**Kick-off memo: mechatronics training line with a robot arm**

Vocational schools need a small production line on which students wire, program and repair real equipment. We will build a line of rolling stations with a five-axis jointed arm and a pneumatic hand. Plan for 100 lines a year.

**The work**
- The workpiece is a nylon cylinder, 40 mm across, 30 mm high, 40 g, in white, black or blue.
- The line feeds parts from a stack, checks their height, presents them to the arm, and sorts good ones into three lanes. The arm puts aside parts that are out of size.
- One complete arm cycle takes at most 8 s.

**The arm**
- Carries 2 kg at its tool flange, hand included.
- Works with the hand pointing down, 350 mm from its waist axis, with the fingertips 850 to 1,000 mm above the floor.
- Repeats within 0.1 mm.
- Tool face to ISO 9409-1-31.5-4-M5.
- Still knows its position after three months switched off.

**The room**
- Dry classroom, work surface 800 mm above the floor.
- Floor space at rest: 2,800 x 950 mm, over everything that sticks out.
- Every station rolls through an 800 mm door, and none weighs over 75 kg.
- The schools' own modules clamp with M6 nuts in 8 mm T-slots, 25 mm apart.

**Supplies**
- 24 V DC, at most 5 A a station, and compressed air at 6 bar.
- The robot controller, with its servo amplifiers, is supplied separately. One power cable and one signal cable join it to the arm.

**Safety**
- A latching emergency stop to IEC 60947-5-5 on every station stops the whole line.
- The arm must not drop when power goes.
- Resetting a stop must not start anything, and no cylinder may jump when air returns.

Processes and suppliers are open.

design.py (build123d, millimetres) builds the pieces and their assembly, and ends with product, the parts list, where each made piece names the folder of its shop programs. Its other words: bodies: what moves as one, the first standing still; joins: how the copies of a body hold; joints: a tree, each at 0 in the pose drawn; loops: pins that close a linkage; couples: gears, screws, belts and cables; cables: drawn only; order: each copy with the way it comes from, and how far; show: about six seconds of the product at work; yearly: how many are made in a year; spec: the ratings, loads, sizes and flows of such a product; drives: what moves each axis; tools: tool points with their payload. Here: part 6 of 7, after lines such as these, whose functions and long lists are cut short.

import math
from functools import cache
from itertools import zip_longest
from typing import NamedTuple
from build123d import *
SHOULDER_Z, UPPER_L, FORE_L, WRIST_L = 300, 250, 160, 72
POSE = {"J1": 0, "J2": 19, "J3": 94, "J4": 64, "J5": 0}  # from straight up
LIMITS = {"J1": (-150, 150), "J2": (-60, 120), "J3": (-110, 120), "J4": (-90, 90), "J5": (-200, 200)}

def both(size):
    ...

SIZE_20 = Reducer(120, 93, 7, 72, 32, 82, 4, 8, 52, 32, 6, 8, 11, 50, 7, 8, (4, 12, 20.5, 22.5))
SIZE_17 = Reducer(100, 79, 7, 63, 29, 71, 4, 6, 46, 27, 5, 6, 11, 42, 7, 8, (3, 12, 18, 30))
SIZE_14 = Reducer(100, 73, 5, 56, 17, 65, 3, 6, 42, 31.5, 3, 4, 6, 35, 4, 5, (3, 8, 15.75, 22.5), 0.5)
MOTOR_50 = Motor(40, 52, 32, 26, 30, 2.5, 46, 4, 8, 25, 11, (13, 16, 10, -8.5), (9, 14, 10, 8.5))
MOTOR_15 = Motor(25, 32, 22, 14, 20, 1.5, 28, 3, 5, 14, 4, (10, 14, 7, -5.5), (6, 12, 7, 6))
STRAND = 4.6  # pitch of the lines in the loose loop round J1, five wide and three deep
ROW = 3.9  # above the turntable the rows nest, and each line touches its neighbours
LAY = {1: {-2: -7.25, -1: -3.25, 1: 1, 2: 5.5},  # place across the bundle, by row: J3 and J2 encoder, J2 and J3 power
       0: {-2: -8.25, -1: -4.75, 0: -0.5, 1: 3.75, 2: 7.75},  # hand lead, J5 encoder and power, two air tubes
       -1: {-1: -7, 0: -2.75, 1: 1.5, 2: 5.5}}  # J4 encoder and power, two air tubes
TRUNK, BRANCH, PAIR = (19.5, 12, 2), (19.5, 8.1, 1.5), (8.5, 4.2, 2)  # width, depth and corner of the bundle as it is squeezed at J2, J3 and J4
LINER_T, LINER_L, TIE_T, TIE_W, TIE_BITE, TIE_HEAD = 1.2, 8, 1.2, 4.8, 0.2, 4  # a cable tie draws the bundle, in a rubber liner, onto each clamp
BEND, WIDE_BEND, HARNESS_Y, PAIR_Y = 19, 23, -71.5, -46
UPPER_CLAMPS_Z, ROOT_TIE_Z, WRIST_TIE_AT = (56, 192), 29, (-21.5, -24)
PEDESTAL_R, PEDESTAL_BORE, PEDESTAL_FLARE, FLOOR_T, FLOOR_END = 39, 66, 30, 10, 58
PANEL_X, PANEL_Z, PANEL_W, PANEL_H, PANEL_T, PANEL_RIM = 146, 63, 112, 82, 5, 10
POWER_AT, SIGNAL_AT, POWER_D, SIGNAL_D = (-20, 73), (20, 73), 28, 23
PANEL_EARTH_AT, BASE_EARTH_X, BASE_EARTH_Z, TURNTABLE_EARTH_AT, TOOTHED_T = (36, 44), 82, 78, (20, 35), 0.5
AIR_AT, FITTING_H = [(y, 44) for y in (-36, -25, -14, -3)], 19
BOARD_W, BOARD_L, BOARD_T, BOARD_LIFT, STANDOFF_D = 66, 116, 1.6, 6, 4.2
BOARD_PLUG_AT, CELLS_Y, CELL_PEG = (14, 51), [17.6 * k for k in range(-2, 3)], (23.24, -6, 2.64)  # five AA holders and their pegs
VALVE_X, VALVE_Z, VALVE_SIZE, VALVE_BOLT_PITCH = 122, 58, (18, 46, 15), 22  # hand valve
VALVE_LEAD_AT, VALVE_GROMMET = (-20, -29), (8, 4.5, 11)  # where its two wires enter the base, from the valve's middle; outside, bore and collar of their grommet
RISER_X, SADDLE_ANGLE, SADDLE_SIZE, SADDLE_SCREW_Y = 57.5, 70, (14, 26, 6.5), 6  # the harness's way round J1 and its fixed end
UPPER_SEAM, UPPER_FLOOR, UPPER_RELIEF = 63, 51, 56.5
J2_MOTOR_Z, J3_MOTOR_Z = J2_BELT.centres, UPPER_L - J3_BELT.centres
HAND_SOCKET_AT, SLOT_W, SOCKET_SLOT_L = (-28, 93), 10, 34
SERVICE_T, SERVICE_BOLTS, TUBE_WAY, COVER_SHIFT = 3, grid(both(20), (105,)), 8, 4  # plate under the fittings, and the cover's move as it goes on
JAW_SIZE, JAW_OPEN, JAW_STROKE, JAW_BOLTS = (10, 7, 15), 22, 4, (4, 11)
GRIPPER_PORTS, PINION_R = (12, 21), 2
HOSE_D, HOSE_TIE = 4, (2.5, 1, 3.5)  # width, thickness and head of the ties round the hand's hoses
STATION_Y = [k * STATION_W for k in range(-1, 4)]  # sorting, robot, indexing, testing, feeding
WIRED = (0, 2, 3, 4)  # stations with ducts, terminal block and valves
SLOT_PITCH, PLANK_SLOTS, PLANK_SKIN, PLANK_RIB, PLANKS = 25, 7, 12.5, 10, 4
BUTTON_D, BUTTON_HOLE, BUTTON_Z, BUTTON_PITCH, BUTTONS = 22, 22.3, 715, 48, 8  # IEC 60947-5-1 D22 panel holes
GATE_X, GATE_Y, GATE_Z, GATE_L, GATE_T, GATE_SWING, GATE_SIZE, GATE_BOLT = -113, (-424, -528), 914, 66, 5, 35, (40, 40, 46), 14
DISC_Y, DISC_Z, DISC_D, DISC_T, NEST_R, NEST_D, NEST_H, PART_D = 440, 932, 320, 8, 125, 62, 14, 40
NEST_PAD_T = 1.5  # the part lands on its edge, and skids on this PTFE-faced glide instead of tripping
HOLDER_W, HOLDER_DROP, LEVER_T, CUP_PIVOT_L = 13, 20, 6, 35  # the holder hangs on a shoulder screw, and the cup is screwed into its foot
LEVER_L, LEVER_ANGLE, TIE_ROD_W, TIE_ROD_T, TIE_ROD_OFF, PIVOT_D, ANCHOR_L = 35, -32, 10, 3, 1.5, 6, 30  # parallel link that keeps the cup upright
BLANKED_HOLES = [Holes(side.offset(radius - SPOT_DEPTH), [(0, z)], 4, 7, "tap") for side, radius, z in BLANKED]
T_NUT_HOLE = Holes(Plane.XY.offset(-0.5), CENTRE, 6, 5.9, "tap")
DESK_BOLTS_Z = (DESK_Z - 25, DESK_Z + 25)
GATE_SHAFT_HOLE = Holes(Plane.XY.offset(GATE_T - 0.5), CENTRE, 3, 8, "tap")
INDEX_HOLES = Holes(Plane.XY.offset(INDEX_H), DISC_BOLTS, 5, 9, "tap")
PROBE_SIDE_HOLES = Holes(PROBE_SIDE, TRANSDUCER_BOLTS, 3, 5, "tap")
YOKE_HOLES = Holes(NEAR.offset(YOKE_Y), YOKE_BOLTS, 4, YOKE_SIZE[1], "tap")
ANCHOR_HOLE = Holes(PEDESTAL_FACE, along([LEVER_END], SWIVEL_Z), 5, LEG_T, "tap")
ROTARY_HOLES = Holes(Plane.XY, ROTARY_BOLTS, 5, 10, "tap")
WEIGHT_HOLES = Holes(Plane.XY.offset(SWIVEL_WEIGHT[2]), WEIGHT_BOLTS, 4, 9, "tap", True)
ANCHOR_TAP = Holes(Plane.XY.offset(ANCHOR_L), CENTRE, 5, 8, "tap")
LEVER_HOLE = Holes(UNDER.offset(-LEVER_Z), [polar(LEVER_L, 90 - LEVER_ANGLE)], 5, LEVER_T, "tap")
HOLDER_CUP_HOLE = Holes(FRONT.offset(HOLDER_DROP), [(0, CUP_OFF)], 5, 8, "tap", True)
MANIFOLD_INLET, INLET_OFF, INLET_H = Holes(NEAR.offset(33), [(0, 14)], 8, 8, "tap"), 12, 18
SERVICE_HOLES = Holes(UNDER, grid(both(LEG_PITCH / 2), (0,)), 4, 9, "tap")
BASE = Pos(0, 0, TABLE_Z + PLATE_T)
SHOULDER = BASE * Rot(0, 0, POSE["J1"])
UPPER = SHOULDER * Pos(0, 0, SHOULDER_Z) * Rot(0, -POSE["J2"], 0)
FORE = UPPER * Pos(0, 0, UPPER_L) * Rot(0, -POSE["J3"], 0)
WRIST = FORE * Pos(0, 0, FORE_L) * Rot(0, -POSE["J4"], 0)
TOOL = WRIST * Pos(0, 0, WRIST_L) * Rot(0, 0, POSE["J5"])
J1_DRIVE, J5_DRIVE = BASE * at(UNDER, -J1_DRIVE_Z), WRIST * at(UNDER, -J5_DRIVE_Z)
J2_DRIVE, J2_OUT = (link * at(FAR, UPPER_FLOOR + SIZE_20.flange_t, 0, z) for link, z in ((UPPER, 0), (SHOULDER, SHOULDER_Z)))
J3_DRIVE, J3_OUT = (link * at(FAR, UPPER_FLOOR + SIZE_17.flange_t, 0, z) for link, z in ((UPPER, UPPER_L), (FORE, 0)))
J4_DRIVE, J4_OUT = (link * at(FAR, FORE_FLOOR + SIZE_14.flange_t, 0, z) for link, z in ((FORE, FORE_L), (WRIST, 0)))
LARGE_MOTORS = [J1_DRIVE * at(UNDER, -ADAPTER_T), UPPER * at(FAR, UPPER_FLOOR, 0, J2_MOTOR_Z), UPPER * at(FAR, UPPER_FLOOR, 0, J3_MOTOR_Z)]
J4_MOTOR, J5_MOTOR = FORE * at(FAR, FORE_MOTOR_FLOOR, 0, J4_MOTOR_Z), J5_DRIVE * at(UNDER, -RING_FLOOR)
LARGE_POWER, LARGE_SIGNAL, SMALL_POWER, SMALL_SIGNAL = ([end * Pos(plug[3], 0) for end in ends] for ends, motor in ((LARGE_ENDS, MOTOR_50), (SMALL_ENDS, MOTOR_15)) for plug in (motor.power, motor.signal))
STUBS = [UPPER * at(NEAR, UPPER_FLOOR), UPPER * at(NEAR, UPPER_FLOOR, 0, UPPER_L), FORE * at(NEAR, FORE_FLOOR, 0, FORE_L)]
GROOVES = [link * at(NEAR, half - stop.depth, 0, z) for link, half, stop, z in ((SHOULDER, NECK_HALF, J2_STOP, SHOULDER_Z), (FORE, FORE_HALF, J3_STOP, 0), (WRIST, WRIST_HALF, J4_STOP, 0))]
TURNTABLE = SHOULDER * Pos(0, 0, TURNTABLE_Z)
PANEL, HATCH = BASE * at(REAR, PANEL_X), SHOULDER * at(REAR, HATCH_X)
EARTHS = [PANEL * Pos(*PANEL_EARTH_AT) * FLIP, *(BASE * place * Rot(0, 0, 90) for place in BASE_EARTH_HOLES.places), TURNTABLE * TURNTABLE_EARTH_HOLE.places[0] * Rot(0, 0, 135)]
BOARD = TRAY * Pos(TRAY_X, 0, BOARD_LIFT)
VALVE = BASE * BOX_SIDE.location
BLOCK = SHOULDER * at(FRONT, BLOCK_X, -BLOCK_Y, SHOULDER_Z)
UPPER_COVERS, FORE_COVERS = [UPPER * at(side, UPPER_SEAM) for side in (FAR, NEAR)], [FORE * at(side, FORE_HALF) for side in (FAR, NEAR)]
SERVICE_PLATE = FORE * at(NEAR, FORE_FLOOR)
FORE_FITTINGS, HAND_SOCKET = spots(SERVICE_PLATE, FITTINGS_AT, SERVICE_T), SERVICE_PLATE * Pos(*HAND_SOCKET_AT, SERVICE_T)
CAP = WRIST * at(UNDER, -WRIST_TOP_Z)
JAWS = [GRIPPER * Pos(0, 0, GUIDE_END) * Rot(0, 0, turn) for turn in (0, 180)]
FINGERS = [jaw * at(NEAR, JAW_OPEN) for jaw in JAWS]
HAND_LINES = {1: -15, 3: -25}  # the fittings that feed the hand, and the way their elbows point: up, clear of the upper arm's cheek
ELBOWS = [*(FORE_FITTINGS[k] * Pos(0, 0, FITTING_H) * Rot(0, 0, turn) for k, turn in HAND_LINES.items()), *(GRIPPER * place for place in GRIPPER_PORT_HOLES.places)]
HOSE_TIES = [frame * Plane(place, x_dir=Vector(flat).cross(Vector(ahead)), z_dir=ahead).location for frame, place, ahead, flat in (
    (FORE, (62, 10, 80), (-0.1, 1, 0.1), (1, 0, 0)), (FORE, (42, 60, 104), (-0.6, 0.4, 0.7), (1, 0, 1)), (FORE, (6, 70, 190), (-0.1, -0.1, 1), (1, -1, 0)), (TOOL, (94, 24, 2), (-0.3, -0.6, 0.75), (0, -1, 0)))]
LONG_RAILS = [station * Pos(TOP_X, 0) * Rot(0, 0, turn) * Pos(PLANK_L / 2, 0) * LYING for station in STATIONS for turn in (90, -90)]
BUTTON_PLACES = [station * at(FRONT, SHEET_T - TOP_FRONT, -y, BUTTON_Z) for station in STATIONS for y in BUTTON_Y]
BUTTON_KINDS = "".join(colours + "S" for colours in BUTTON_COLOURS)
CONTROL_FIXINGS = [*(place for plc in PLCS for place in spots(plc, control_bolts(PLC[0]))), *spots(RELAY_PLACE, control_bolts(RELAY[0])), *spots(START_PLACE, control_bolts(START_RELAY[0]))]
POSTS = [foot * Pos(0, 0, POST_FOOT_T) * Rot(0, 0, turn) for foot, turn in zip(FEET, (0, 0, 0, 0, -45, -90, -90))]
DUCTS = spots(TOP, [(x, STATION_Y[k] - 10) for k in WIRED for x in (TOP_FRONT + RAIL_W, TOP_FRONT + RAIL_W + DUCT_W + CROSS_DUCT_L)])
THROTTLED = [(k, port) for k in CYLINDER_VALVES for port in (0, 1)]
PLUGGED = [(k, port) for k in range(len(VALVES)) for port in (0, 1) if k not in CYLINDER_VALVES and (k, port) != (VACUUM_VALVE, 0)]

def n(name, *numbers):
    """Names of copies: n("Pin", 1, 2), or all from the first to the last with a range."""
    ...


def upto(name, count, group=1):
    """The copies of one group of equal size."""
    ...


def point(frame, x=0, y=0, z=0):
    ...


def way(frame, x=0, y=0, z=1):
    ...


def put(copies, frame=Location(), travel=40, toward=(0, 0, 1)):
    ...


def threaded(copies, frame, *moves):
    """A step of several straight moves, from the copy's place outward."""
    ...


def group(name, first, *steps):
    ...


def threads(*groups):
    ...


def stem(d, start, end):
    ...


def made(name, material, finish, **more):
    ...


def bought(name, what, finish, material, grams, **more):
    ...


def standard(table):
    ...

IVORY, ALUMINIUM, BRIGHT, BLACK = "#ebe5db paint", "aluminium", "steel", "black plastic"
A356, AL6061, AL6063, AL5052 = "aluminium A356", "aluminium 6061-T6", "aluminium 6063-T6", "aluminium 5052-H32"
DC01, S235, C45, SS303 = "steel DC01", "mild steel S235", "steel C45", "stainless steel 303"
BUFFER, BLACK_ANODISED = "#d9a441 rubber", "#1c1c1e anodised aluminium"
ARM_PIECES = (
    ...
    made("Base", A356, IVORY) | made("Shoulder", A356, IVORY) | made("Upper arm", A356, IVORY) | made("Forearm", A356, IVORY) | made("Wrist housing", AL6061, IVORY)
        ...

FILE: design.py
    | standard({"ISO7380 M3x12": ["Shoulder clamp screw"], "ISO4762 M3x12": ["Service plate screw"], "ISO4762 M3x6": ["Board screw", "J4 output screw"],
                "ISO4762 M3x8": ["Small plate screw", "Wrist ring screw", "J5 output screw", "Block screw"],
                "ISO4762 M3x10": ["Upper cover screw", "Forearm cover screw", "Cap screw", "Finger screw", "Clamp screw"], "ISO4762 M3x16": ["J4 reducer screw", "J5 reducer screw"], "ISO4762 M3x20": ["Valve screw"],
                "ISO4762 M4x10": ["Large motor screw", "Large plate screw", "Stub screw"], "ISO4762 M4x12": ["Bracket screw", "Elbow stub screw"], "ISO4762 M4x18": ["J2 reducer screw", "J3 reducer screw"],
                "ISO4762 M4x25": ["J1 reducer screw"], "ISO4762 M5x12": ["Shoulder screw"], "ISO4762 M5x16": ["Dog screw", "Hand screw"], "ISO4762 M5x18": ["J3 output screw"], "ISO4762 M5x40": ["Skirt screw"],
                "ISO4762 M6x14": ["J1 output screw"], "ISO4762 M6x18": ["J2 output screw"], "ISO7380 M5x10": ["Saddle screw"],
                "ISO7380 M3x6": ["Tray screw", "J4 motor screw"], "ISO7380 M3x8": ["J5 motor screw", "Socket screw", "Shoulder cover screw", "Short clamp screw"], "ISO7380 M4x6": ["Blanking screw", "Earth screw"],
                "ISO7380 M4x8": ["Gripper screw"], "ISO7380 M4x10": ["Panel screw"], "ISO7380 M4x12": ["J1 motor screw"], "ISO4026 M3x4": ["Set screw"], "STANDOFF M3x6": ["Board standoff"],
                "ISO2338 3x8": ["Size 14 dowel", "Ring dowel"], "ISO2338 3x12": ["Size 17 dowel", "Bracket dowel"], "ISO2338 4x12": ["Size 20 dowel"], "ISO2338 5x12": ["Hand dowel"],
                "ISO2338 5x14": ["Turntable dowel"], "ISO2338 6x16": ["Foot dowel"], "ISO2338 8x12": ["J4 stop pin"],
                "BEARING 688": ["Large input bearing inner", "Large input bearing outer"]}))


def large_case(k):
    return n("Large stator", k) + n("Large brake", k) + n("Large encoder", k)


def housing(size, k):
    return n(f"Size {size} circular spline", k) + n(f"Size {size} output bearing", k)


def gear(size, k):
    return housing(size, k) + n(f"Size {size} flexspline", k)


def plugs(size, *numbers):
    return n(f"{size} power plug", *numbers) + n(f"{size} encoder plug", *numbers)


def earth(k):
    return n("Earth washer", k) + n("Earth lug", k) + n("Earth screw", k)


def tie(joint, k):
    return n(f"{joint} liner", k) + n(f"{joint} tie", k)


def bearing(name, k):
    return n(f"{name} inner", k) + n(f"{name} outer", k)


ARM_BODIES = {
    "J1 rotor": n("Large rotor", 1) + n("Size 20 wave generator", 1) + n("Set screw", 1),
    "shoulder": n("Shoulder") + n("Turntable") + n("Size 20 flexspline", 1, 2) + upto("J1 output screw", 8) + upto("J2 output screw", 8) + upto("Size 20 dowel", 2) + n("J2 clamp ring") + upto("Shoulder screw", 2)
    + upto("Skirt screw", 2) + n("Turntable dowel") + n("J1 stop dog") + upto("Dog screw", 2) + n("Harness grommet") + earth(5)
    + upto("Blanking screw", 3) + n("Shoulder cover") + upto("Shoulder cover screw", 2) + n("Origin block") + upto("Block screw", 2) + n("Shoulder clamp") + upto("Shoulder clamp screw", 2) + tie("J2", 1)
    + n("Support bearing outer", 1) + n("Bearing spring", 1) + upto("Large buffer", 2),
    "upper arm": n("Upper arm") + upto("Upper arm cover", 2) + upto("Upper cover screw", 8) + large_case(2) + large_case(3) + plugs("Large", 2, 3) + upto("Large motor screw", 4)
    + upto("Large motor plate", 2) + upto("Large plate screw", 4) + housing(20, 2) + n("Size 20 O-ring", 2) + housing(17, 1) + n("Size 17 O-ring") + upto("J2 reducer screw", 8)
    + upto("J3 reducer screw", 6) + n("J2 bearing carrier") + n("J3 bearing carrier") + upto("Large input bearing outer", 4) + n("J2 belt") + n("J3 belt") + n("Hollow stub", 1) + n("Elbow stub")
    + upto("Support bearing inner", 2) + upto("Stub screw", 4) + upto("Elbow stub screw", 4) + n("J2 stop pin") + n("J3 stop pin") + n("Tall clamp") + n("Low clamp") + upto("Clamp screw", 4)
    + upto("Large shaft seal", 2) + tie("J2", 2) + tie("J3", 1),
    "J2 input": n("Large input shaft", 1) + n("Size 20 wave generator", 2) + n("J2 pulley") + n("Large input bearing inner", 1, 2) + n("Set screw", 2, 6),
    "J2 rotor": n("Large rotor", 2) + n("Large motor pulley", 1) + n("Set screw", 9),
    "J3 input": n("Large input shaft", 2) + n("Size 17 wave generator") + n("J3 pulley") + n("Large input bearing inner", 3, 4) + n("Set screw", 3, 7),
    "J3 rotor": n("Large rotor", 3) + n("Large motor pulley", 2) + n("Set screw", 10),
    "forearm": n("Forearm") + n("Forearm belt cover") + n("Forearm harness cover") + upto("Forearm cover screw", 8) + n("Size 17 flexspline") + upto("J3 output screw", 6)
    + n("Support bearing outer", 2) + n("Small stator", 1) + n("Small brake") + n("Small encoder", 1) + plugs("Small", 1) + upto("J4 motor screw", 2) + n("Small motor plate")
    + upto("Small plate screw", 2) + housing(14, 1) + n("Size 14 O-ring", 1) + upto("J4 reducer screw", 6) + n("J4 bearing carrier") + upto("Small input bearing outer", 2) + n("J4 belt")
    + n("Hollow stub", 2) + n("Support bearing inner", 3) + upto("Stub screw", 4, 2) + n("J4 stop pin") + upto("Air fitting", 4, 2) + n("Hand socket") + upto("Elbow fitting", 2)
    + n("Service plate") + upto("Service plate screw", 2) + n("Size 17 dowel") + n("J3 clamp ring") + n("Bearing spring", 2) + upto("Large buffer", 2, 2) + n("J4 shaft seal")
    + n("Forearm clamp") + upto("Clamp screw", 2, 3) + tie("J3", 2) + n("Lead clamp") + tie("J4", 1) + upto("Hose tie", 3),
    "J4 input": n("Small input shaft") + n("Size 14 wave generator", 1) + n("J4 pulley") + upto("Small input bearing inner", 2) + n("Set screw", 4, 8),
    "J4 rotor": n("J4 rotor") + n("Small motor pulley") + n("Set screw", 11),
    "wrist": n("Wrist housing") + n("Wrist cap") + upto("Cap screw", 2) + n("Wrist ring") + n("Size 14 flexspline", 1) + upto("J4 output screw", 4) + n("Support bearing outer", 3)
    + n("Small stator", 2) + n("Small encoder", 2) + plugs("Small", 2) + upto("J5 motor screw", 2) + housing(14, 2) + n("Size 14 O-ring", 2) + upto("J5 reducer screw", 4)
    + upto("Wrist ring screw", 2) + n("Ring dowel") + n("Size 14 dowel", 1) + n("Bearing spring", 3) + upto("Small buffer", 2) + n("J5 shaft seal")
    + n("Wrist clamp") + upto("Short clamp screw", 2) + tie("J4", 2),
    "J5 rotor": n("J5 rotor") + n("Size 14 wave generator", 2) + n("Set screw", 5),
    "hand": n("Tool flange") + n("Size 14 flexspline", 2) + upto("J5 output screw", 3) + n("Hand dowel") + n("Hand adapter") + upto("Hand screw", 4) + n("Gripper bracket")
    + upto("Bracket screw", 2) + n("Gripper body") + upto("Gripper screw", 2) + upto("Elbow fitting", 2, 2) + n("Size 14 dowel", 2) + n("Bracket dowel") + n("Hose tie", 4),
    "pinion": n("Gripper pinion"),
    "near jaw": n("Near jaw") + n("Finger", 1) + upto("Finger screw", 2),
    "far jaw": n("Far jaw") + n("Finger", 2) + upto("Finger screw", 2, 2),
}


def joined(how, *pairs):
    return [[first, second, how] for first, second in pairs]


# Set screws and all screws of the drives go in with threadlocker, and the J1 and J5 motor flanges on liquid gasket; neither is listed
TIED_TO = {("J2", 1): "Shoulder clamp-1", ("J2", 2): "Tall clamp-1", ("J3", 1): "Low clamp-1", ("J3", 2): "Forearm clamp-1", ("J4", 1): "Lead clamp-1", ("J4", 2): "Wrist clamp-1"}
STUB_NAMES = ("Hollow stub-1", "Elbow stub-1", "Hollow stub-2")
ARM_JOINS = joined(
    "press", ("J1 stop-1", "Base-1"), ("J1 buffer-1", "J1 stop-1"), ("J2 stop pin-1", "Upper arm-1"), ("J3 stop pin-1", "Elbow stub-1"), ("J4 stop pin-1", "Forearm-1"),
    *zip(upto("Foot dowel", 2), 2 * n("Adapter plate")), ("Turntable dowel-1", "Turntable-1"), ("Ring dowel-1", "Wrist housing-1"), ("Hand dowel-1", "Hand adapter-1"), ("Bracket dowel-1", "Gripper bracket-1"),
    *((f"Size {size} dowel-{k}", f"Size {size} flexspline-{k}") for size, k in ((20, 1), (20, 2), (17, 1), (14, 1), (14, 2))),
    *zip(n("J1 shaft seal") + upto("Large shaft seal", 2) + n("J4 shaft seal") + n("J5 shaft seal"), ("J1 motor adapter-1", "J2 bearing carrier-1", "J3 bearing carrier-1", "J4 bearing carrier-1", "Wrist ring-1")),
    ("Power junction-1", "Power socket-1"), ("Signal junction-1", "Signal socket-1"), ("Harness grommet-1", "Turntable-1"), ("Valve grommet-1", "Base-1"), *zip(upto("Board standoff", 4), 4 * n("Battery tray")),
    *zip(upto("Support bearing inner", 3), STUB_NAMES),
    *zip(upto("Large input bearing inner", 4), n("Large input shaft", 1, 1, 2, 2)), *zip(upto("Small input bearing inner", 2), 2 * n("Small input shaft")),
    *zip(plugs("Large", 1, 2, 3), 2 * upto("Large encoder", 3)), *zip(plugs("Small", 1, 2), 2 * upto("Small encoder", 2)),
    *zip(upto("Elbow fitting", 4), n("Air fitting", *(len(AIR_AT) + 1 + k for k in HAND_LINES)) + 2 * n("Gripper body"))
) + joined("glue", *zip(upto("Large buffer", 4) + upto("Small buffer", 2), 2 * n("Shoulder") + 2 * n("Forearm") + 2 * n("Wrist housing"))) + joined(
    "tie", ("Harness tie-1", "Harness saddle-1"), *((f"{joint} tie-{k}", held) for (joint, k), clamp in TIED_TO.items() for held in (clamp, f"{joint} liner-{k}")))


def hinge(name, on_body, moves, frame, toward=(0, 0, 1), **more):
    return {"name": name, "type": "hinge", "on": on_body, "moves": moves, "at": point(frame), "axis": way(frame, *toward), **more}


def axis(name, on_body, moves, frame, toward):
    return hinge(name, on_body, moves, frame, toward, range=[limit - POSE[name] for limit in LIMITS[name]])


DOWNWARD, PITCHING = (0, 0, -1), (0, -1, 0)
ARM_JOINTS = [
    axis("J1", "line", "shoulder", TURNTABLE, (0, 0, 1)), axis("J2", "shoulder", "upper arm", UPPER, PITCHING), axis("J3", "upper arm", "forearm", FORE, PITCHING),
    axis("J4", "forearm", "wrist", WRIST, PITCHING), axis("J5", "wrist", "hand", TOOL, (0, 0, 1)),
    hinge("J1 rotor", "line", "J1 rotor", LARGE_MOTORS[0]), hinge("J5 rotor", "wrist", "J5 rotor", J5_MOTOR), hinge("pinion", "hand", "pinion", JAWS[0]),
    *(hinge(name, link, name, frame, DOWNWARD) for name, link, frame in (
        ("J2 input", "upper arm", J2_DRIVE), ("J2 rotor", "upper arm", LARGE_MOTORS[1]), ("J3 input", "upper arm", J3_DRIVE), ("J3 rotor", "upper arm", LARGE_MOTORS[2]),
        ("J4 input", "forearm", J4_DRIVE), ("J4 rotor", "forearm", J4_MOTOR))),
    *({"name": name, "type": "slide", "on": "hand", "moves": body, "at": point(jaw), "axis": way(jaw, 0, 1, 0), "range": [0, JAW_STROKE]}
      for name, body, jaw in zip(("grip", "far grip"), ("near jaw", "far jaw"), JAWS))]

ARM_COUPLES = [
    *({"follows": follows, "drive": drive, "ratio": ratio, "between": n(f"Size {size} wave generator", k) + n(f"Size {size} flexspline", k), "unit": True} for follows, drive, ratio, size, k in (
        ("J1 rotor", "J1", -SIZE_20.ratio, 20, 1), ("J2 input", "J2", SIZE_20.ratio, 20, 2), ("J3 input", "J3", -SIZE_17.ratio, 17, 1),
        ("J4 input", "J4", -SIZE_14.ratio, 14, 1), ("J5 rotor", "J5", -SIZE_14.ratio, 14, 2))),
    *({"follows": f"{joint} rotor", "drive": f"{joint} input", "between": [pinion, f"{joint} pulley-1"], "belt": f"{joint} belt-1"}
      for joint, pinion in (("J2", "Large motor pulley-1"), ("J3", "Large motor pulley-2"), ("J4", "Small motor pulley-1"))),
    {"follows": "pinion", "drive": "grip", "ratio": math.degrees(1 / PINION_R), "between": ["Gripper pinion-1", "Near jaw-1"], "unit": True},
    {"follows": "far grip", "drive": "pinion", "ratio": math.radians(PINION_R), "between": ["Far jaw-1", "Gripper pinion-1"], "unit": True}]

# Rated: the motor's running torque through belt and reducer at 75 %; peak: three times that, or the reducer's limit. Cylinders work at 5 bar.
ARM_DRIVES = [
    {"joint": "J1", "by": ["Large stator-1", "Large rotor-1"], "rated": 14, "peak": 43, "speed": 180, "brake": True},
    {"joint": "J2", "by": ["Large stator-2", "Large rotor-2"], "rated": 36, "peak": 87, "speed": 90, "brake": True},
    {"joint": "J3", "by": ["Large stator-3", "Large rotor-3"], "rated": 19, "peak": 54, "speed": 135, "brake": True},
    {"joint": "J4", "by": ["Small stator-1", "J4 rotor-1"], "rated": 5.4, "peak": 16, "speed": 180, "brake": True},
    {"joint": "J5", "by": ["Small stator-2", "J5 rotor-1"], "rated": 3.6, "peak": 10, "speed": 210, "brake": False},
    {"joint": "grip", "by": ["Gripper body-1", "Near jaw-1"], "rated": 40, "peak": 40, "speed": 50}]


def belt_drive(joint, size, k, drive, motor, shaft, seal, bearings, screws, motor_parts, plate, motor_screws, plate_screws, pinion, bolts):
    """Input shaft and motor of one belted joint: built on the bench, then set in from the belt side.

    The first bearing is pressed on the bare shaft, and the carrier slides over it. The second is pressed by its inner ring while the shaft stands on its end.
    The belt is hooked between the motor pulley's flanges, slid sideways onto the plain driven pulley, and tensioned."""
    (inner, outer), (wave_screw, pulley_screw, pinion_screw), sideways = bearings, screws, (1, 0, 0)
    return [
        group(f"{joint} input", shaft, put(inner, drive, 25, DOWNWARD), group(f"{joint} carrier", n(f"{joint} bearing carrier"), put(seal, drive, 15)), put([f"@{joint} carrier"], drive), put(outer, drive, 25),
              put(n(f"{joint} pulley"), drive, 15), put(n("Set screw", pulley_screw), drive, 25, sideways),
              put(n(f"Size {size} wave generator", k), drive, 20, DOWNWARD), put(n("Set screw", wave_screw), drive, 30, sideways)),
        put(n(f"Size {size} O-ring", k), drive, 30), put([f"@{joint} input"], drive, 50), put(upto(f"{joint} reducer screw", bolts), drive),
        group(f"{joint} motor", motor_parts, put(plate, motor), put(motor_screws, motor), put(pinion, motor, 25), put(n("Set screw", pinion_screw), motor, 15, sideways)),
        put([f"@{joint} motor"], motor, 140), put(plate_screws, motor), {"put": n(f"{joint} belt"), "in_place": "wound"}]


def reducer_in(size, k, drive, toward=(0, 0, 1)):
    """The output's dowel is pressed in on the bench."""
    name = f"size {size} reducer {k}"
    return [group(name, gear(size, k), put(n(f"Size {size} dowel", k), drive, 20, DOWNWARD)), put([f"@{name}"], drive, 50, toward)]


def far_side(k, reach, fixings, stub_screws, *pin):
    """Output screws go in through the bearing's seat. The bearing is pressed on its stub by its inner ring, on the bench, and then slides into the seat."""
    stub = STUBS[k - 1]
    return [*(put(copies, stub, reach) for copies in fixings), put(n("Bearing spring", k), stub),
            group(f"stub {k}", [STUB_NAMES[k - 1]], put(bearing("Support bearing", k), stub, 20, DOWNWARD), *pin), put([f"@stub {k}"], stub), put(stub_screws, stub)]


def earthed(k):
    return [put([copy], EARTHS[k - 1], 90) for copy in earth(k)]


def tied(joint, k):
    return [{"put": [copy], "in_place": how} for copy, how in zip(tie(joint, k), ("wound", "tied"))]


ARM_ORDER = [
    group("base", n("Base"), put(n("J1 stop"), BASE, 60), put(n("J1 buffer"), BASE), put(n("Harness saddle"), BASE, 170), put(n("Saddle screw"), BASE, 170), {"put": n("Harness tie"), "in_place": "tied"},
          *earthed(2), *earthed(3), *earthed(4),
          group("J1 drive", n("J1 motor adapter"), put(n("J1 shaft seal"), BASE), put(large_case(1) + n("Large rotor", 1), J1_DRIVE), put(upto("J1 motor screw", 2), BASE),
                put(n("Size 20 wave generator", 1), BASE), put(n("Set screw", 1), J1_DRIVE, 50, (1, 0, 0)), put(n("Size 20 O-ring", 1), BASE), *reducer_in(20, 1, J1_DRIVE, DOWNWARD),
                put(plugs("Large", 1), J1_DRIVE, 10)),
          put(["@J1 drive"], BASE, 170), put(upto("J1 reducer screw", 8), BASE, 60),
          group("turntable", n("Turntable"), put(n("Turntable dowel"), BASE), put(n("J1 stop dog"), BASE, 30, DOWNWARD), put(upto("Dog screw", 2), BASE), put(n("Harness grommet"), BASE), *earthed(5)),
          put(["@turntable"], BASE), put(upto("J1 output screw", 8), BASE),
          put(n("Shoulder"), BASE), put(upto("Skirt screw", 2), BASE, 200), put(upto("Shoulder screw", 2), BASE, 190, DOWNWARD), put(upto("Large buffer", 2), GROOVES[0]),
          group("battery tray", n("Battery tray"), put(upto("Board standoff", 4), BASE, 10, DOWNWARD), put(n("Battery board"), BASE), put(upto("Board screw", 4), BASE)),
          put(["@battery tray"], BASE, 40, DOWNWARD), put(upto("Tray screw", 4), BASE, 20, DOWNWARD)),
    put(upto("Foot dowel", 2), BASE), put(["@base"], BASE, 60),
    put(upto("Foot bolt", 4), BASE, 30),
    group("panel", n("Connector panel"), put(n("Power socket") + n("Signal socket"), PANEL), put(upto("Socket screw", 4), PANEL), *earthed(1),
          put(n("Power junction") + n("Signal junction"), PANEL, 20, DOWNWARD), put(upto("Air fitting", 4), PANEL)),
    put(n("Valve grommet"), VALVE), put(n("Hand valve"), VALVE), put(upto("Valve screw", 2), VALVE), put(["@panel"], PANEL), put(upto("Panel screw", 4), PANEL),
    *(put(n("Blanking screw", k), SHOULDER * holes.places[0], 20) for k, holes in enumerate(BLANKED_HOLES, 1)), put(n("Origin block"), BLOCK), put(upto("Block screw", 2), BLOCK),

    put(n("Shoulder clamp"), HATCH), put(upto("Shoulder clamp screw", 2), HATCH), *tied("J2", 1), put(n("Shoulder cover"), HATCH), put(upto("Shoulder cover screw", 2), HATCH),
    put(n("Upper arm"), UPPER, 130), *reducer_in(20, 2, J2_DRIVE), *far_side(1, 110, (n("J2 clamp ring"), upto("J2 output screw", 8)), upto("Stub screw", 4)), put(n("J2 stop pin"), STUBS[0]),
    *belt_drive("J2", 20, 2, J2_DRIVE, LARGE_MOTORS[1], n("Large input shaft", 1), n("Large shaft seal", 1), [bearing("Large input bearing", k) for k in (1, 2)], (2, 6, 9),
                large_case(2) + n("Large rotor", 2), n("Large motor plate", 1), upto("Large motor screw", 2), upto("Large plate screw", 2), n("Large motor pulley", 1), 8),
    group("forearm", n("Forearm"), put(upto("Large buffer", 2, 2), GROOVES[1]), threaded(n("Forearm clamp"), FORE, (0, -2, 0), (0, 0, 30), (0, -80, 0)), put(upto("Clamp screw", 2, 3), SERVICE_PLATE, 90)),
    put(["@forearm"], UPPER, 120), *reducer_in(17, 1, J3_DRIVE),
    *far_side(2, 110, (n("J3 clamp ring"), upto("J3 output screw", 6)), upto("Elbow stub screw", 4), put(n("J3 stop pin"), STUBS[1])), *tied("J3", 2),
    *belt_drive("J3", 17, 1, J3_DRIVE, LARGE_MOTORS[2], n("Large input shaft", 2), n("Large shaft seal", 2), [bearing("Large input bearing", k) for k in (3, 4)], (3, 7, 10),
                large_case(3) + n("Large rotor", 3), n("Large motor plate", 2), upto("Large motor screw", 2, 2), upto("Large plate screw", 2, 2), n("Large motor pulley", 2), 6),
    group("wrist", n("Wrist housing"), put(n("Ring dowel"), WRIST), put(upto("Small buffer", 2), GROOVES[2]), put(n("Wrist clamp"), CAP), put(upto("Short clamp screw", 2), CAP)), put(["@wrist"], FORE, 100),
    *reducer_in(14, 1, J4_DRIVE), put(n("J4 stop pin"), STUBS[2]), *far_side(3, 70, (upto("J4 output screw", 4),), upto("Stub screw", 4, 2)),
    *belt_drive("J4", 14, 1, J4_DRIVE, J4_MOTOR, n("Small input shaft"), n("J4 shaft seal"), [bearing("Small input bearing", k) for k in (1, 2)], (4, 8, 11),
                n("Small stator", 1) + n("Small brake") + n("Small encoder", 1) + n("J4 rotor"), n("Small motor plate"), upto("J4 motor screw", 2), upto("Small plate screw", 2),
                n("Small motor pulley"), 6),
    group("J5 drive", n("Wrist ring"), put(n("J5 shaft seal"), WRIST), put(n("Small stator", 2) + n("Small encoder", 2) + n("J5 rotor"), J5_DRIVE), put(upto("J5 motor screw", 2), WRIST),
          put(n("Size 14 wave generator", 2), WRIST), put(n("Set screw", 5), J5_DRIVE, 50, (1, 0, 0)),
          put(n("Size 14 O-ring", 2), WRIST), *reducer_in(14, 2, J5_DRIVE, DOWNWARD), put(upto("Wrist ring screw", 2), WRIST)),
    put(["@J5 drive"], WRIST, 70), put(upto("J5 reducer screw", 4), WRIST), put(n("Tool flange"), WRIST), put(upto("J5 output screw", 3), WRIST),
    put(plugs("Large", 2, 3), STUBS[0]), put(plugs("Small", 1), STUBS[2]),
    put(plugs("Small", 2), CAP, 60), *tied("J4", 2), put(n("Wrist cap"), FORE, 80, (1, 0, 0.2)), put(upto("Cap screw", 2), CAP),
    put(n("Tall clamp") + n("Low clamp"), STUBS[0]), put(upto("Clamp screw", 4), STUBS[0]), *tied("J2", 2), *tied("J3", 1),
    group("service plate", n("Service plate"), put(upto("Air fitting", 4, 2) + n("Hand socket"), SERVICE_PLATE)), put(["@service plate"], SERVICE_PLATE),
    put(n("Lead clamp"), SERVICE_PLATE), put(upto("Service plate screw", 2), SERVICE_PLATE), *tied("J4", 1),
    *(step for k, (name, cover) in enumerate(zip(("Forearm belt cover", "Forearm harness cover"), FORE_COVERS), 1) for step in (
        threaded(n(name), cover, (0, 0, 5), (0, COVER_SHIFT, 0), (0, 0, 30)), put(upto("Forearm cover screw", 4, k), cover))),
    *(step for k, cover in enumerate(UPPER_COVERS, 1) for step in (put(n("Upper arm cover", k), cover), put(upto("Upper cover screw", 4, k), cover))),
    group("hand adapter", n("Hand adapter"), put(n("Hand dowel"), TOOL, 20, DOWNWARD)), put(["@hand adapter"], TOOL), put(upto("Hand screw", 4), TOOL),
    group("gripper", n("Gripper bracket"), put(n("Bracket dowel"), TOOL), put(n("Gripper body") + n("Gripper pinion") + n("Near jaw") + n("Far jaw"), TOOL, 20), put(upto("Gripper screw", 2), TOOL, 20, DOWNWARD),
          *(step for k, finger in enumerate(FINGERS, 1) for step in (put(n("Finger", k), finger), put(upto("Finger screw", 2, k), finger)))),
    put(["@gripper"], TOOL), put(upto("Bracket screw", 2), TOOL, 30), put(upto("Elbow fitting", 2), ELBOWS[0]), put(upto("Elbow fitting", 2, 2), ELBOWS[2]),
    {"put": upto("Hose tie", len(HOSE_TIES)), "in_place": "tied"}]


def route(body, frame, *nodes):
    """Points of a cable, each with its direction, in one link's frame."""
    return [[body, point(frame, *place), way(frame, *direction)] for place, direction in nodes]


def strand(trunk, across, u, v, twists=()):
    """Line u of row v in the bundle. across is the way of the rows at the first point; it is carried along, and turned by the twist that the bundle has reached at each point."""
    across, nodes, last = Vector(across), [], Vector(trunk[0][2])
    for (body, place, direction), twist in zip_longest(trunk, twists, fillvalue=0):
        ahead = Vector(direction)
        if (normal := last.cross(ahead)).length > 1e-4:
            across = across.rotate(Axis((0, 0, 0), normal), last.get_angle(ahead))
        off = (across * LAY[v][u] + ahead.cross(across) * v * ROW).rotate(Axis((0, 0, 0), ahead), twist)
        nodes.append([body, [round(c, 2) for c in Vector(place) + off], direction])
        last = ahead
    return nodes


def backward(nodes):
    return [[body, place, [-c for c in direction]] for body, place, direction in nodes[::-1]]


X, Y, Z, _X, _Y, _Z = (1, 0, 0), (0, 1, 0), (0, 0, 1), (-1, 0, 0), (0, -1, 0), (0, 0, -1)
JUNCTION_X = PANEL_X + PANEL_T - 28
# Round J1 the harness lies in a rolling loop between pedestal and wall: an upper run from the turntable, one bend, and a lower run back to its tie.
# The bend travels half as far as J1 turns, so the harness keeps its length and radius over the whole range.
LOOP_R, LOOP_LOW, LOOP_BEND_AT = 26, FLOOR_T + SADDLE_SIZE[2] + 2.5 * STRAND, 170
LOOP_HIGH, LOOP_TURN = LOOP_LOW + 2 * LOOP_R, math.degrees(LOOP_R / RISER_X)
OVER_SHOULDER = (route("shoulder", SHOULDER, ((BEND + WIDE_BEND, 0, 236), Z), ((BEND + WIDE_BEND, 0, SHOULDER_Z - BEND), Z), ((WIDE_BEND, -2, SHOULDER_Z), _X), ((0, -2 - WIDE_BEND, SHOULDER_Z), _Y))
                 + route("upper arm", UPPER, ((0, HARNESS_Y + BEND, 0), _Y), ((0, HARNESS_Y, BEND), Z), *(((0, HARNESS_Y, UPPER_CLAMPS_Z[0] + z), Z) for z in both(LINER_L / 2))))
OVER_ELBOW = (route("upper arm", UPPER, *(((0, HARNESS_Y, UPPER_CLAMPS_Z[1] + z), Z) for z in both(LINER_L / 2)), ((0, HARNESS_Y, UPPER_L - BEND), Z), ((0, HARNESS_Y + BEND, UPPER_L), Y))
              + route("forearm", FORE, ((0, -BEND, 0), Y), ((0, 0, BEND), Z), ((0, 0, ROOT_TIE_Z + LINER_L / 2), Z)))
# The bundle lies without twist when the arm points straight up. These shares of a joint's angle have built up at the points of its way
SHOULDER_TWIST, ELBOW_TWIST = [POSE["J2"] * share for share in (0, 0, 0.2, 0.4, 0.7, 0.9, 1, 1)], [-POSE["J3"] * share for share in (0, 0, 0.1, 0.3, 0.8, 1, 1)]


def round_j1(u, v):
    """From the box, under the guide wall and through the rolling loop up to the turntable."""
    r, up = RISER_X + v * STRAND, u * STRAND
    lower = [(angle, (r, 0, LOOP_LOW + up), Y) for angle in (SADDLE_ANGLE - 6, 120, LOOP_BEND_AT)]
    upper = [(angle, (r, 0, LOOP_HIGH - up), _Y) for angle in (LOOP_BEND_AT, 120, 70, LOOP_TURN)]
    nodes = [(30, (r + 12, 0, LOOP_LOW + 14 + up), (-0.6, 1, -0.25)), *lower, (LOOP_BEND_AT + LOOP_TURN, (r, -up, LOOP_LOW + LOOP_R), Z), *upper, (0, (r, -up, LOOP_HIGH + LOOP_R), Z)]
    return [node for k, (angle, place, direction) in enumerate(nodes) for node in route("line" if k < 7 else "shoulder", BASE * Rot(0, 0, angle), (place, direction))]


def from_base(u, v, start):
    """From a junction or a fitting of the panel, round J1 and over J2 into the upper arm."""
    return [*start, *round_j1(u, v), *route("shoulder", SHOULDER, ((RISER_X + v * STRAND, -u * STRAND, 176), Z)), *strand(OVER_SHOULDER, way(SHOULDER, *_Y), u, v, SHOULDER_TWIST)]


def junction(place, y, z):
    return route("line", BASE, ((JUNCTION_X, place[0] + y, place[1] + z), _X))


def into_plug(body, frame, plug):
    return route(body, frame, ((0, -plug[1] / 2, -plug[2] / 2), Y))


def out_of_lug(k):
    return route("shoulder" if k == len(EARTHS) else "line", EARTHS[k - 1], ((-13, 0, TOOTHED_T + 2), _X))


def to_forearm(u, v, start):
    return from_base(u, v, start) + strand(OVER_ELBOW, way(UPPER, *X), u, v, ELBOW_TWIST)


def air_line(k, u, v, *nodes):
    """Through the arm, and past the J4 motor to a fitting of the service plate."""
    start = route("line", BASE, ((PANEL_X + PANEL_T - 12, *AIR_AT[k]), _X), AIR_RISES[k])
    return to_forearm(u, v, start) + route("forearm", FORE, *nodes) + route("forearm", FORE_FITTINGS[k], ((0, 0, -12), Z))


def cable(d, finish, nodes):
    return {"d": d, "finish": finish, "through": nodes}


def hand_line(k):
    return (route("forearm", ELBOWS[k], ((13, 0, 5.5), X)) + route("forearm", FORE, ((61 - k, -40, 75 + 8 * k), (0.4, 1, 0)))
            + [node for body, place in zip(3 * ["forearm"] + ["hand"], HOSE_TIES) for node in route(body, place, ((HOSE_D * (k - 0.5), 0, 0), Z))] + route("hand", ELBOWS[3 - k], ((13, 0, 5.5), _X)))


def motor_leads(side, d, finish, socket, large, small, large_plugs, small_plugs, in_box, to_j4, past_j4, in_wrist):
    """The five power cables, or the five screened encoder cables. That of J5 makes a loop under the wrist's cap before it is tied and plugged in."""
    def start(u, v):
        return junction(socket, 5 * v, 5 * (u - side) - 2 * v * (side > 0))

    beside, plug_y, u, off, (tie_x, tie_z) = side * 18, UPPER_FLOOR - MOTOR_50.length - large[2] / 2, min(side, 0), side * (PAIR[0] - d) / 2, WRIST_TIE_AT
    return [cable(d, finish, nodes) for nodes in (
        start(side - 2, 0) + route("line", BASE, ((91, -3 - 16 * side, 47), (-1, 0.1 * side, -0.6)), ((41, -11 * side, 24), (-1, 0.3 * side, -1))) + into_plug("line", large_plugs[0], large),
        from_base(side, 1, start(side, 1)) + into_plug("upper arm", large_plugs[1], large),
        from_base(2 * side, 1, start(2 * side, 1)) + route("upper arm", UPPER, ((beside, plug_y, J2_MOTOR_Z - 6), Z), ((beside, plug_y, J2_MOTOR_Z + 4), Z)) + into_plug("upper arm", large_plugs[2], large),
        to_forearm(u, -1, start(u, -1) + route("line", BASE, *in_box)) + route("forearm", FORE, *to_j4) + into_plug("forearm", small_plugs[0], small),
        to_forearm(u, 0, start(u, 0)) + route("forearm", FORE, *past_j4, ((off, PAIR_Y, SERVICE_BOLTS[0][1] - LINER_L / 2), Z), ((off, PAIR_Y, FORE_L - 15), Z), ((off, PAIR_Y + 15, FORE_L), Y))
        + route("wrist", WRIST, *in_wrist, *(((tie_x, off, tie_z + z), Z) for z in both(LINER_L / 2 - 1))) + into_plug("wrist", small_plugs[1], small))]


SHEATH, SCREENED, EARTH_WIRE, AIR = "dark grey rubber", "#3d6b4a rubber", "#9bbf2a plastic", "#2f96e0 plastic"
# Points between the ties: J4's lead in the base's box and in the forearm, J5's past the J4 motor and in the wrist
POWER_WAYS = ([], [((1, -20, 52), (0.2, -1, 0.2))], [((5, -14, 55), (0.5, -1, 0.4)), ((15, -36, 72), (0, -0.7, 1))],
              [((5, -15, -10), (0.3, 0.9, -1)), ((11, -3, -27), (-0.1, 0.8, -1)), ((-7, 3, -43), (-1, -0.1, 0.05))])
ENCODER_WAYS = ([((97, 16, 56), (-1, 0.2, -0.85))], [((-7, -17, 51), (0.1, -1, 0.8))], [((-9, -14, 56), (-0.4, -1, 0.4)), ((-14, -36, 72), (0, -0.7, 1))],
                [((13, -7, -9), (0.4, 0.7, -1)), ((13, -10, -29), (-0.8, -1, -1)), ((-3, -13, -40), (-1, 0.2, -0.55))])
AIR_RISES = (((84, -16, 56), (-1, 0.6, 0.4)), ((89, -9, 57), (-1, 0.25, 0.3)), ((82, -10, 49), (-1, 0.4, 0.3)), ((82, -8, 54), (-1, 0.8, 0.3)))  # in the base's box
AIR_WAYS = ((2, -1, ((19, -6, 60), (0.6, -0.2, 0.7))), (2, 0, ((22, -2, 64), (0.5, -0.2, 0.8))), (1, -1, ((17, -4, 68), (0.3, 0, 1))), (1, 0, ((17, 2, 68), (0.3, 0, 1))))
ARM_CABLES = [
    *motor_leads(1, 4.5, SHEATH, POWER_AT, MOTOR_50.power, MOTOR_15.power, LARGE_POWER, SMALL_POWER, *POWER_WAYS),
    *motor_leads(-1, 4, SCREENED, SIGNAL_AT, MOTOR_50.signal, MOTOR_15.signal, LARGE_SIGNAL, SMALL_SIGNAL, *ENCODER_WAYS),
    cable(3, SHEATH, to_forearm(-2, 0, junction(SIGNAL_AT, 0, -5)) + route("forearm", FORE, ((HAND_SOCKET_AT[0], -7, HAND_SOCKET_AT[1] - 16), (0, -0.2, 1))) + route("forearm", HAND_SOCKET, ((0, 0, -10), Z))),
    *(cable(4, AIR, air_line(k, *line)) for k, line in enumerate(AIR_WAYS)),
    cable(3, EARTH_WIRE, junction(POWER_AT, -9, 3) + route("line", BASE, ((104, -27, 62), (-0.3, 0.5, -1))) + backward(out_of_lug(2))),
    cable(3, EARTH_WIRE, out_of_lug(1) + route("line", BASE, ((114, 3, 40), (-1, -0.7, -0.3)), ((83, -10, 39), (-0.8, 0.2, 1))) + backward(out_of_lug(3))),
    cable(3, EARTH_WIRE, out_of_lug(4) + round_j1(0, 1) + route("shoulder", SHOULDER, ((RISER_X + STRAND, 0, 176), Z), ((50, 11, 191), (-1, 1, 0))) + backward(out_of_lug(5))),
    cable(3, "red rubber", route("line", BOARD, ((*BOARD_PLUG_AT, BOARD_T + 7), Z), ((-6, 40, 42), (-0.3, -0.5, 1))) + backward(junction(SIGNAL_AT, 8, -8))),
    *(cable(1.5, finish, route("line", VALVE, ((-13, VALVE_LEAD_AT[1] + apart, 8), _X), *(((VALVE_LEAD_AT[0], VALVE_LEAD_AT[1] + apart, z), _Z) for z in (1.5, -8)))
            + route("line", BASE, ((102, -53 - apart, 46), Z), ((106, -30, 98 + apart), Y)) + backward(junction(SIGNAL_AT, 0, 9 + apart)))
      for finish, apart in zip(("red rubber", "black rubber"), both(1))),
    cable(HOSE_D, AIR, hand_line(0)), cable(HOSE_D, BLACK, hand_line(1)),
    *(cable(4, AIR, route("line", VALVE, ((VALVE_SIZE[0] / 2 + 10, z, 8), X))
            + route("line", BASE, ((188 + 8 * k, -60 + 10 * k, 58 + 3 * k), (0.1, 1, -0.3)), ((PANEL_X + PANEL_T + FITTING_H, *AIR_AT[line]), _X)))
      for k, (z, line) in enumerate(zip((5, 16), HAND_LINES)))]

WHITE, ANODISED, GREY = "#eee6dc paint", "anodised aluminium", "#9a9da8 plastic"
CONVEYOR_MOTOR, INDEX_MOTOR = "geared DC motor 24 V 10 W, 60 rpm, 1 N m, hollow D output", "geared stepper motor 24 V 15 W, 15 rpm, 4 N m, flange output, with driver and index switch"
GATE_UNIT, PROBE_UNIT = "pneumatic rotary actuator, 0.4 N m at 5 bar, with end sensors", "guided pneumatic cylinder 16 x 30 with tapped yoke and end sensors"
VALVE_UNIT, SERVICE_UNIT = "valve manifold with three 5/2 solenoid valves 24 V 2 W and silencers", "filter-regulator-lubricator G1/8 with inlet plug, gauge, shut-off valve, solenoid soft-start and dump valve 24 V 2.5 W and five outlets"
BUTTON_UNIT, TERMINAL_UNIT = "22 mm panel push button with contact block, 24 V 3 A", "I/O terminal block, 24 poles, with D-sub plug"
EJECTOR_UNIT, SWIVEL_UNIT = "pneumatic cylinder 20 x 70 with foot and end sensors", "pneumatic rotary actuator, face mounted, shaft 10 with parallel key, cushioned stops adjustable to 180 degrees, 1 N m at 5 bar, with end sensors"
STOP_UNIT = "22 mm emergency stop switch to IEC 60947-5-5, latching, twist to release, two positive-opening NC contacts, 24 V 3 A"
BUTTON_THREAD = {"male": True, "d": BUTTON_D, "pitch": 1, "from": [0, 0, 0], "to": [0, 0, -10]}
CAP_NAMES = {"G": "Green cap", "R": "Red cap", "W": "White cap", "B": "Blue cap", "S": "Stop cap"}

STATION_PIECES = (
    made("Shelf", DC01, WHITE) | made("Near cabinet side", DC01, WHITE) | made("Far cabinet side", DC01, WHITE) | made("Back panel", DC01, WHITE) | made("Button panel", DC01, WHITE) | made("Arm bearer", DC01, WHITE)
    | made("Slotted plank", AL6063, ANODISED) | made("Long rail", AL6063, ANODISED) | made("Short rail", AL6063, ANODISED) | made("Post", AL6063, ANODISED) | made("Column", AL6063, ANODISED)
    | made("Conveyor bed", AL6063, ANODISED) | made("Post foot", AL6061, BLACK_ANODISED) | made("Chute", AL5052, ANODISED) | made("End plate", AL5052, ANODISED)
    | made("Station link", AL5052, ANODISED) | made("Leg", S235, "zinc steel") | made("Roller cheek", AL5052, ANODISED) | made("Drive roller", AL6061, ALUMINIUM)
    | made("Idler roller", AL6061, ALUMINIUM) | made("Deflector", AL5052, "#7a1420 anodised aluminium") | made("Index disc", AL5052, ANODISED) | made("Nest", AL6061, ALUMINIUM)
    | made("Adapter plate", AL5052, ANODISED) | made("Tall post", AL6063, ANODISED) | made("Slide", AL5052, ANODISED) | made("Stand", S235, "zinc steel") | made("End guide", DC01, "zinc steel")
    | made("Magazine base", AL6063, ANODISED) | made("Magazine lid", AL5052, ANODISED) | made("Magazine tube", "acrylic", "clear") | made("Pusher", AL6061, ANODISED)
    | made("Swivel arm", AL5052, "#7a1420 anodised aluminium") | made("Counterweight", S235, "zinc steel", threads=threads(WEIGHT_HOLES)) | made("Tie rod", AL5052, ANODISED) | made("Hub plate", AL5052, "#4a4640 anodised aluminium")
    | bought("Tie rod anchor", f"hexagon spacer M5 x {ANCHOR_L}, male and female", "zinc steel", "steel", 13, threads=stem(5, 0, -7) + threads(ANCHOR_TAP))
    | bought("Tie rod screw", "shoulder screw 6 x 3.2, M5", BRIGHT, "steel", 3, threads=stem(5, 0, -5))
    | bought("Presence sensor", "optical presence sensor 24 V 0.5 W, with foot", "dark grey plastic", "PBT", 14)
    | bought("Gauge transducer", "magnetic position transducer, range 50, 24 V 0.5 W, output 0 to 10 V", BLACK, "PA6", 12)
    | bought("Flow control", "plug-in one-way flow control, 4 mm tube", BLACK, "PBT", 4) | bought("Port plug", "push-in blanking plug 4 mm", "white plastic", "PBT", 0.3)
    | bought("Stop switch", STOP_UNIT, BLACK, "PA6", 45, threads=[BUTTON_THREAD]) | bought("Dump valve coil", SERVICE_UNIT, BLACK, "PA6", 55)
    | bought("Ejector cylinder", EJECTOR_UNIT, ALUMINIUM, "aluminium", 260) | bought("Ejector rod", EJECTOR_UNIT, "chrome", "steel", 35, threads=stem(6, 0, 10))
    | bought("Swivel drive", SWIVEL_UNIT, ALUMINIUM, "aluminium", 400, threads=threads(ROTARY_HOLES)) | bought("Swivel shaft", SWIVEL_UNIT, BRIGHT, "steel", 70)
    | made("Swivel pedestal", S235, "zinc steel", threads=threads(ANCHOR_HOLE)) | made("Swivel hub", C45, "blackened steel") | made("Cup holder", AL6061, ANODISED, threads=threads(LEVER_HOLE, HOLDER_CUP_HOLE))
    | made("Probe bracket", AL5052, ANODISED) | made("Probe body", AL6061, BLACK_ANODISED) | made("Gauge tip", AL6061, "#a0182a anodised aluminium")
    | bought("Cup pivot", f"shoulder screw 6 x {CUP_PIVOT_L}, M5", BRIGHT, "steel", 10, threads=stem(5, 0, -GATE_T)) | bought("Cup spacer", "nylon spacer 6.2 x 10 x 4.5", "white plastic", "PA6", 0.3)
    | bought("Suction cup", "bellows suction cup 28 with in-line vacuum ejector, stem M5", BLACK, "aluminium", 14, threads=stem(5, 0, -6))
    | bought("Gauge carriage", PROBE_UNIT, BRIGHT, "steel", 140, threads=threads(YOKE_HOLES))
    | bought("Nest pad", f"self-adhesive glide {PART_D} x {NEST_PAD_T}, PTFE skin on a rubber back", GREY, "rubber", 2.5)
    | bought("Black workpiece", "training workpiece, nylon, 40 across", BLACK, "PA6", 40, prop=True)
    | bought("Handle", "recessed snap-in handle 110 x 36", BLACK, "ABS", 15) | bought("Castor", "locking swivel castor 65, stem M10", "dark grey plastic", "PA6", 220, threads=stem(10, 0, 16))
    | bought("PLC", "PLC 24 V 8 W, 16 inputs, 2 analogue inputs, 14 relay outputs", "dark grey plastic", "ABS", 600) | bought("Power inlet", "DC power inlet socket 24 V 6 A with fuse, 22 mm", BLACK, "PA6", 25, threads=[BUTTON_THREAD])
    | {key: value for name in ("Button nut", "Inlet nut") for key, value in bought(name, "panel nut M22 x 1", BLACK, "PA6", 2, threads=[BUTTON_THREAD | {"male": False, "to": [0, 0, -5]}]).items()}
    | bought("Safety relay", "two-channel safety relay 24 V 6 A, with monitored reset", "yellow plastic", "PA6", 200) | bought("Button", BUTTON_UNIT, BLACK, "PA6", 30, threads=[BUTTON_THREAD])
    | bought("Start relay", "relay module 24 V 1 W, force-guided contacts 6 A, three NO and one NC", "dark grey plastic", "PA6", 150)
    | {key: value for (letter, name), colour in zip(CAP_NAMES.items(), ("#146b45", "#b81828", "#d8dade", "#1f4fb0", "#a01018"))
       for key, value in bought(name, STOP_UNIT if letter == "S" else BUTTON_UNIT, f"{colour} plastic", "PC", 22 if letter == "S" else 8).items()}
    | bought("Left rail cap", "profile end cap 35 x 30, left", BLACK, "PA6", 5) | bought("Right rail cap", "profile end cap 35 x 30, right", BLACK, "PA6", 5)
    | bought("Post cap", "profile end cap 30 x 30", BLACK, "PA6", 3) | bought("Tie base", "self-adhesive cable tie base 19 x 19", "white plastic", "PA6", 1)
    | {key: value for name in ("Table nut", "Rail nut", "Post nut") for key, value in bought(name, "T-slot nut M6, slot 8", "zinc steel", "steel", 7, threads=threads(T_NUT_HOLE)).items()}
    | bought("Knob", "star knob 34 with stud M6 x 10", BLACK, "PA6", 16, threads=stem(6, 0, -10))
    | bought("Conveyor belt", "endless flat belt 40 x 1.5, fabric and PVC", "#f2eee8 plastic", "rubber", 75)
    | bought("Conveyor gearbox", CONVEYOR_MOTOR, ALUMINIUM, "aluminium", 190) | bought("Conveyor motor", CONVEYOR_MOTOR, "black paint", "steel", 300) | bought("Conveyor motor output", CONVEYOR_MOTOR, BRIGHT, "steel", 25)
    | bought("Deflector actuator", GATE_UNIT, ALUMINIUM, "aluminium", 150) | bought("Deflector shaft", GATE_UNIT, BRIGHT, "steel", 26, threads=threads(GATE_SHAFT_HOLE))
    | bought("Deflector washer", "wide washer ISO 7093 M3", BRIGHT, "steel", 0.4)
    | bought("Part sensor", "optical colour and presence sensor 24 V 1 W, with bracket", "dark grey plastic", "PBT", 30) | bought("Shut-off knob", SERVICE_UNIT, "#1f4fd0 plastic", "PA6", 2)
    | bought("Index motor", INDEX_MOTOR, "black paint", "steel", 1500) | bought("Index output", INDEX_MOTOR, BRIGHT, "steel", 260, threads=threads(INDEX_HOLES))
    | bought("Probe cylinder", PROBE_UNIT, ALUMINIUM, "aluminium", 300, threads=threads(PROBE_SIDE_HOLES)) | bought("Probe carriage", PROBE_UNIT, BRIGHT, "steel", 140, threads=threads(YOKE_HOLES))
    | bought("Duct", "slotted wiring duct 30 x 35 with lid, self-adhesive, 440 long", GREY, "PVC", 95) | bought("Cross duct", "slotted wiring duct 30 x 35 with lid, self-adhesive, 170 long", GREY, "PVC", 37)
    | bought("Terminal block", TERMINAL_UNIT, "white plastic", "PA6", 260) | bought("Terminal plug", TERMINAL_UNIT, BLACK, "ABS", 35)
    | bought("Manifold", VALVE_UNIT, ALUMINIUM, "aluminium", 190, threads=threads(MANIFOLD_INLET)) | bought("Station valve", VALVE_UNIT, "#a39d70 paint", "aluminium", 70)
    | bought("Valve coil", VALVE_UNIT, BLACK, "PA6", 50) | bought("Silencer", VALVE_UNIT, "brass", "brass", 10)
    | bought("Inlet elbow", "push-in swivel elbow M8, 6 mm tube", BLACK, "PBT", 9, threads=stem(8, 0, -7))
    | bought("Service unit", SERVICE_UNIT, "black paint", "zinc", 380, threads=threads(SERVICE_HOLES)) | bought("Bowl", SERVICE_UNIT, ALUMINIUM, "aluminium", 40)
    | bought("Gauge face", SERVICE_UNIT, "white plastic", "PC", 2)
    | bought("Blue workpiece", "training workpiece, nylon, 40 across", "#1f4fd0 plastic", "PA6", 40, prop=True) | bought("White workpiece", "training workpiece, nylon, 40 across", "white plastic", "PA6", 40, prop=True)
    | {name: {"bought": what} for what, names in {
        "ISO4032 M10": ["Castor nut"], "CLINCH M4": ["Shelf clinch nut", "Side clinch nut"], "ISO7380 M4x6": ["Button panel screw"], "ISO4762 M5x10": ["Top screw"], "ISO4762 M5x12": ["Bearer screw"],
        "ISO7380 M6x16": ["Post screw", "Post foot screw"], "ISO7380 M6x10": ["Module screw", "Slot screw"], "ISO7380 M6x12": ["Leg foot screw"],
        "ISO4762 M4x8": ["Control screw", "Sensor screw"], "ISO4762 M4x10": ["Cheek screw", "Leg screw", "Stand screw"], "ISO4762 M4x12": ["Guide screw", "Swivel screw", "Counterweight screw"],
        "ISO4762 M4x40": ["Gearbox screw"], "ISO4762 M4x45": ["Actuator screw"], "ISO7380 M3x8": ["Deflector screw"], "ISO7380 M5x18": ["Disc screw"], "ISO7380 M5x12": ["Swivel drive screw"],
        "ISO4762 M3x12": ["Transducer screw"], "ISO4762 M4x14": ["Nest screw"], "ISO2338 6x28": ["Backstop pin"], "ISO2338 6x16": ["Magazine stop pin"],
        "ISO7380 M4x10": ["Yoke screw"], "ISO7380 M4x12": ["Probe screw"], "ISO2338 6x100": ["Probe pin"], "ISO2338 6x30": ["Gauge pin"], "ISO4026 M4x8": ["Hub set screw"], "ISO2338 3x10": ["Hub dowel"],
        "ISO4762 M6x18": ["Adapter screw"], "ISO4762 M6x60": ["Magazine screw"], "ISO4762 M8x22": ["Foot bolt"], "BEARING 688": ["Roller bearing inner", "Roller bearing outer"]}.items() for name in names})


def probe_tool(k):
    return n("Probe bracket", k) + n("Probe body", k) + upto("Yoke screw", 2, k) + upto("Probe screw", 2, k)


STATION_BODIES = {
    **{f"drive roller {k}": n("Drive roller", k) + n("Conveyor motor output", k) + upto("Roller bearing inner", 2, 2 * k - 1) for k in (1, 2)},
    **{f"idler roller {k}": n("Idler roller", k) + upto("Roller bearing inner", 2, 2 * k) for k in (1, 2)},
    "gauge": n("Gauge carriage") + probe_tool(2) + n("Gauge pin") + n("Gauge tip"), "ejector": n("Ejector rod") + n("Pusher"), "stack": upto("Black workpiece", 3) + n("Blue workpiece", 2),
    "swivel": n("Swivel shaft") + n("Swivel hub") + n("Hub set screw") + upto("Hub dowel", 2) + n("Swivel arm") + upto("Swivel screw", 2) + n("Counterweight") + upto("Counterweight screw", 2) + n("Cup pivot") + n("Cup spacer"),
    "cup": n("Cup holder") + n("Suction cup") + n("Tie rod screw", 2), "tie rod": n("Tie rod"),
    **{f"deflector {k}": n("Deflector", k) + n("Deflector shaft", k) + n("Deflector washer", k) + n("Deflector screw", k) for k in (1, 2)},
    "disc": n("Index disc") + n("Index output") + n("Hub plate") + upto("Disc screw", 3) + upto("Nest", 4) + upto("Nest pad", 4) + upto("Nest screw", 8) + upto("Backstop pin", 8),
    "probe": n("Probe carriage") + probe_tool(1) + n("Probe pin")}


def button(k):
    letter, stops = BUTTON_KINDS[k], BUTTON_KINDS[:k + 1].count("S")
    return (n("Stop switch", stops) if letter == "S" else n("Button", k + 1 - stops)) + n(CAP_NAMES[letter], BUTTON_KINDS[:k + 1].count(letter))


STATION_COUNT, STICKS = len(STATION_Y), upto("Post", 4) + upto("Column", 2) + n("Tall post")
EACH_STATION = range(1, STATION_COUNT + 1)
SIDES = [f"{side} cabinet side-{k}" for k in EACH_STATION for side in ("Near", "Far")]

STATION_JOINS = [
    *joined("weld", *((f"{part}-{k}", f"{side} cabinet side-{k}") for k in EACH_STATION for part in ("Shelf", "Back panel") for side in ("Near", "Far"))),
    *joined("weld", ("Arm bearer-1", "Near cabinet side-2"), ("Arm bearer-1", "Far cabinet side-2")),
    *joined("snap", *zip(upto("Handle", len(SIDES)), SIDES)),
    *joined("press", *zip(upto("Side clinch nut", 2 * len(SIDES)), [side for side in SIDES for _ in DESK_BOLTS_Z]),
            *zip(upto("Shelf clinch nut", len(CONTROL_FIXINGS)), [f"Shelf-{k}" for k in (*EACH_STATION, 2, 2) for _ in range(2)]),
            *(pair for hand in ("Left", "Right") for pair in zip(upto(f"{hand} rail cap", len(LONG_RAILS)), upto("Long rail", len(LONG_RAILS)))), *(button(k) for k in range(len(BUTTON_PLACES))),
            *zip(upto("Post cap", len(POSTS)), STICKS), *zip(upto("Backstop pin", 8), n("Nest", 1, 1, 2, 2, 3, 3, 4, 4)), *zip(upto("Magazine stop pin", 2), 2 * n("Magazine base")),
            *zip(upto("Hub dowel", 2), 2 * n("Swivel hub")), ("Probe pin-1", "Probe body-1"), ("Gauge pin-1", "Probe body-2"), ("Gauge tip-1", "Gauge pin-1"),
            *((f"{name}-{i}", f"Station valve-{k + 1}") for name, ports in (("Flow control", THROTTLED), ("Port plug", PLUGGED)) for i, (k, _) in enumerate(ports, 1)),
            *zip(upto("Roller bearing outer", 8), upto("Roller cheek", 8)), *zip(upto("Roller bearing inner", 8), [f"{kind} roller-{k}" for k in (1, 2) for kind in ("Drive", "Drive", "Idler", "Idler")])),
    *joined("glue", *zip(upto("Duct", len(DUCTS)), n("Slotted plank", *(PLANKS * k + i for k in WIRED for i in (1, 2)))), ("Cross duct-1", "Slotted plank-1"), ("Magazine tube-1", "Magazine lid-1"),
            *zip(upto("Nest pad", 4), upto("Nest", 4)),
            *zip(upto("Tie base", 12), n("Long rail", 2, 2, 2) + n("Slotted plank", 4, 2, 2, 2, 2) + n("Short rail", *(2 * k + 2 for k in WIRED)))),
    *joined("rests", ("White workpiece-1", "Chute-2"), ("Blue workpiece-1", "Chute-2"), *zip(n("Black workpiece", 4, 5, 6), n("Chute", 3, 4, 4)),
            *zip(STATION_BODIES["stack"][1:], STATION_BODIES["stack"]))]
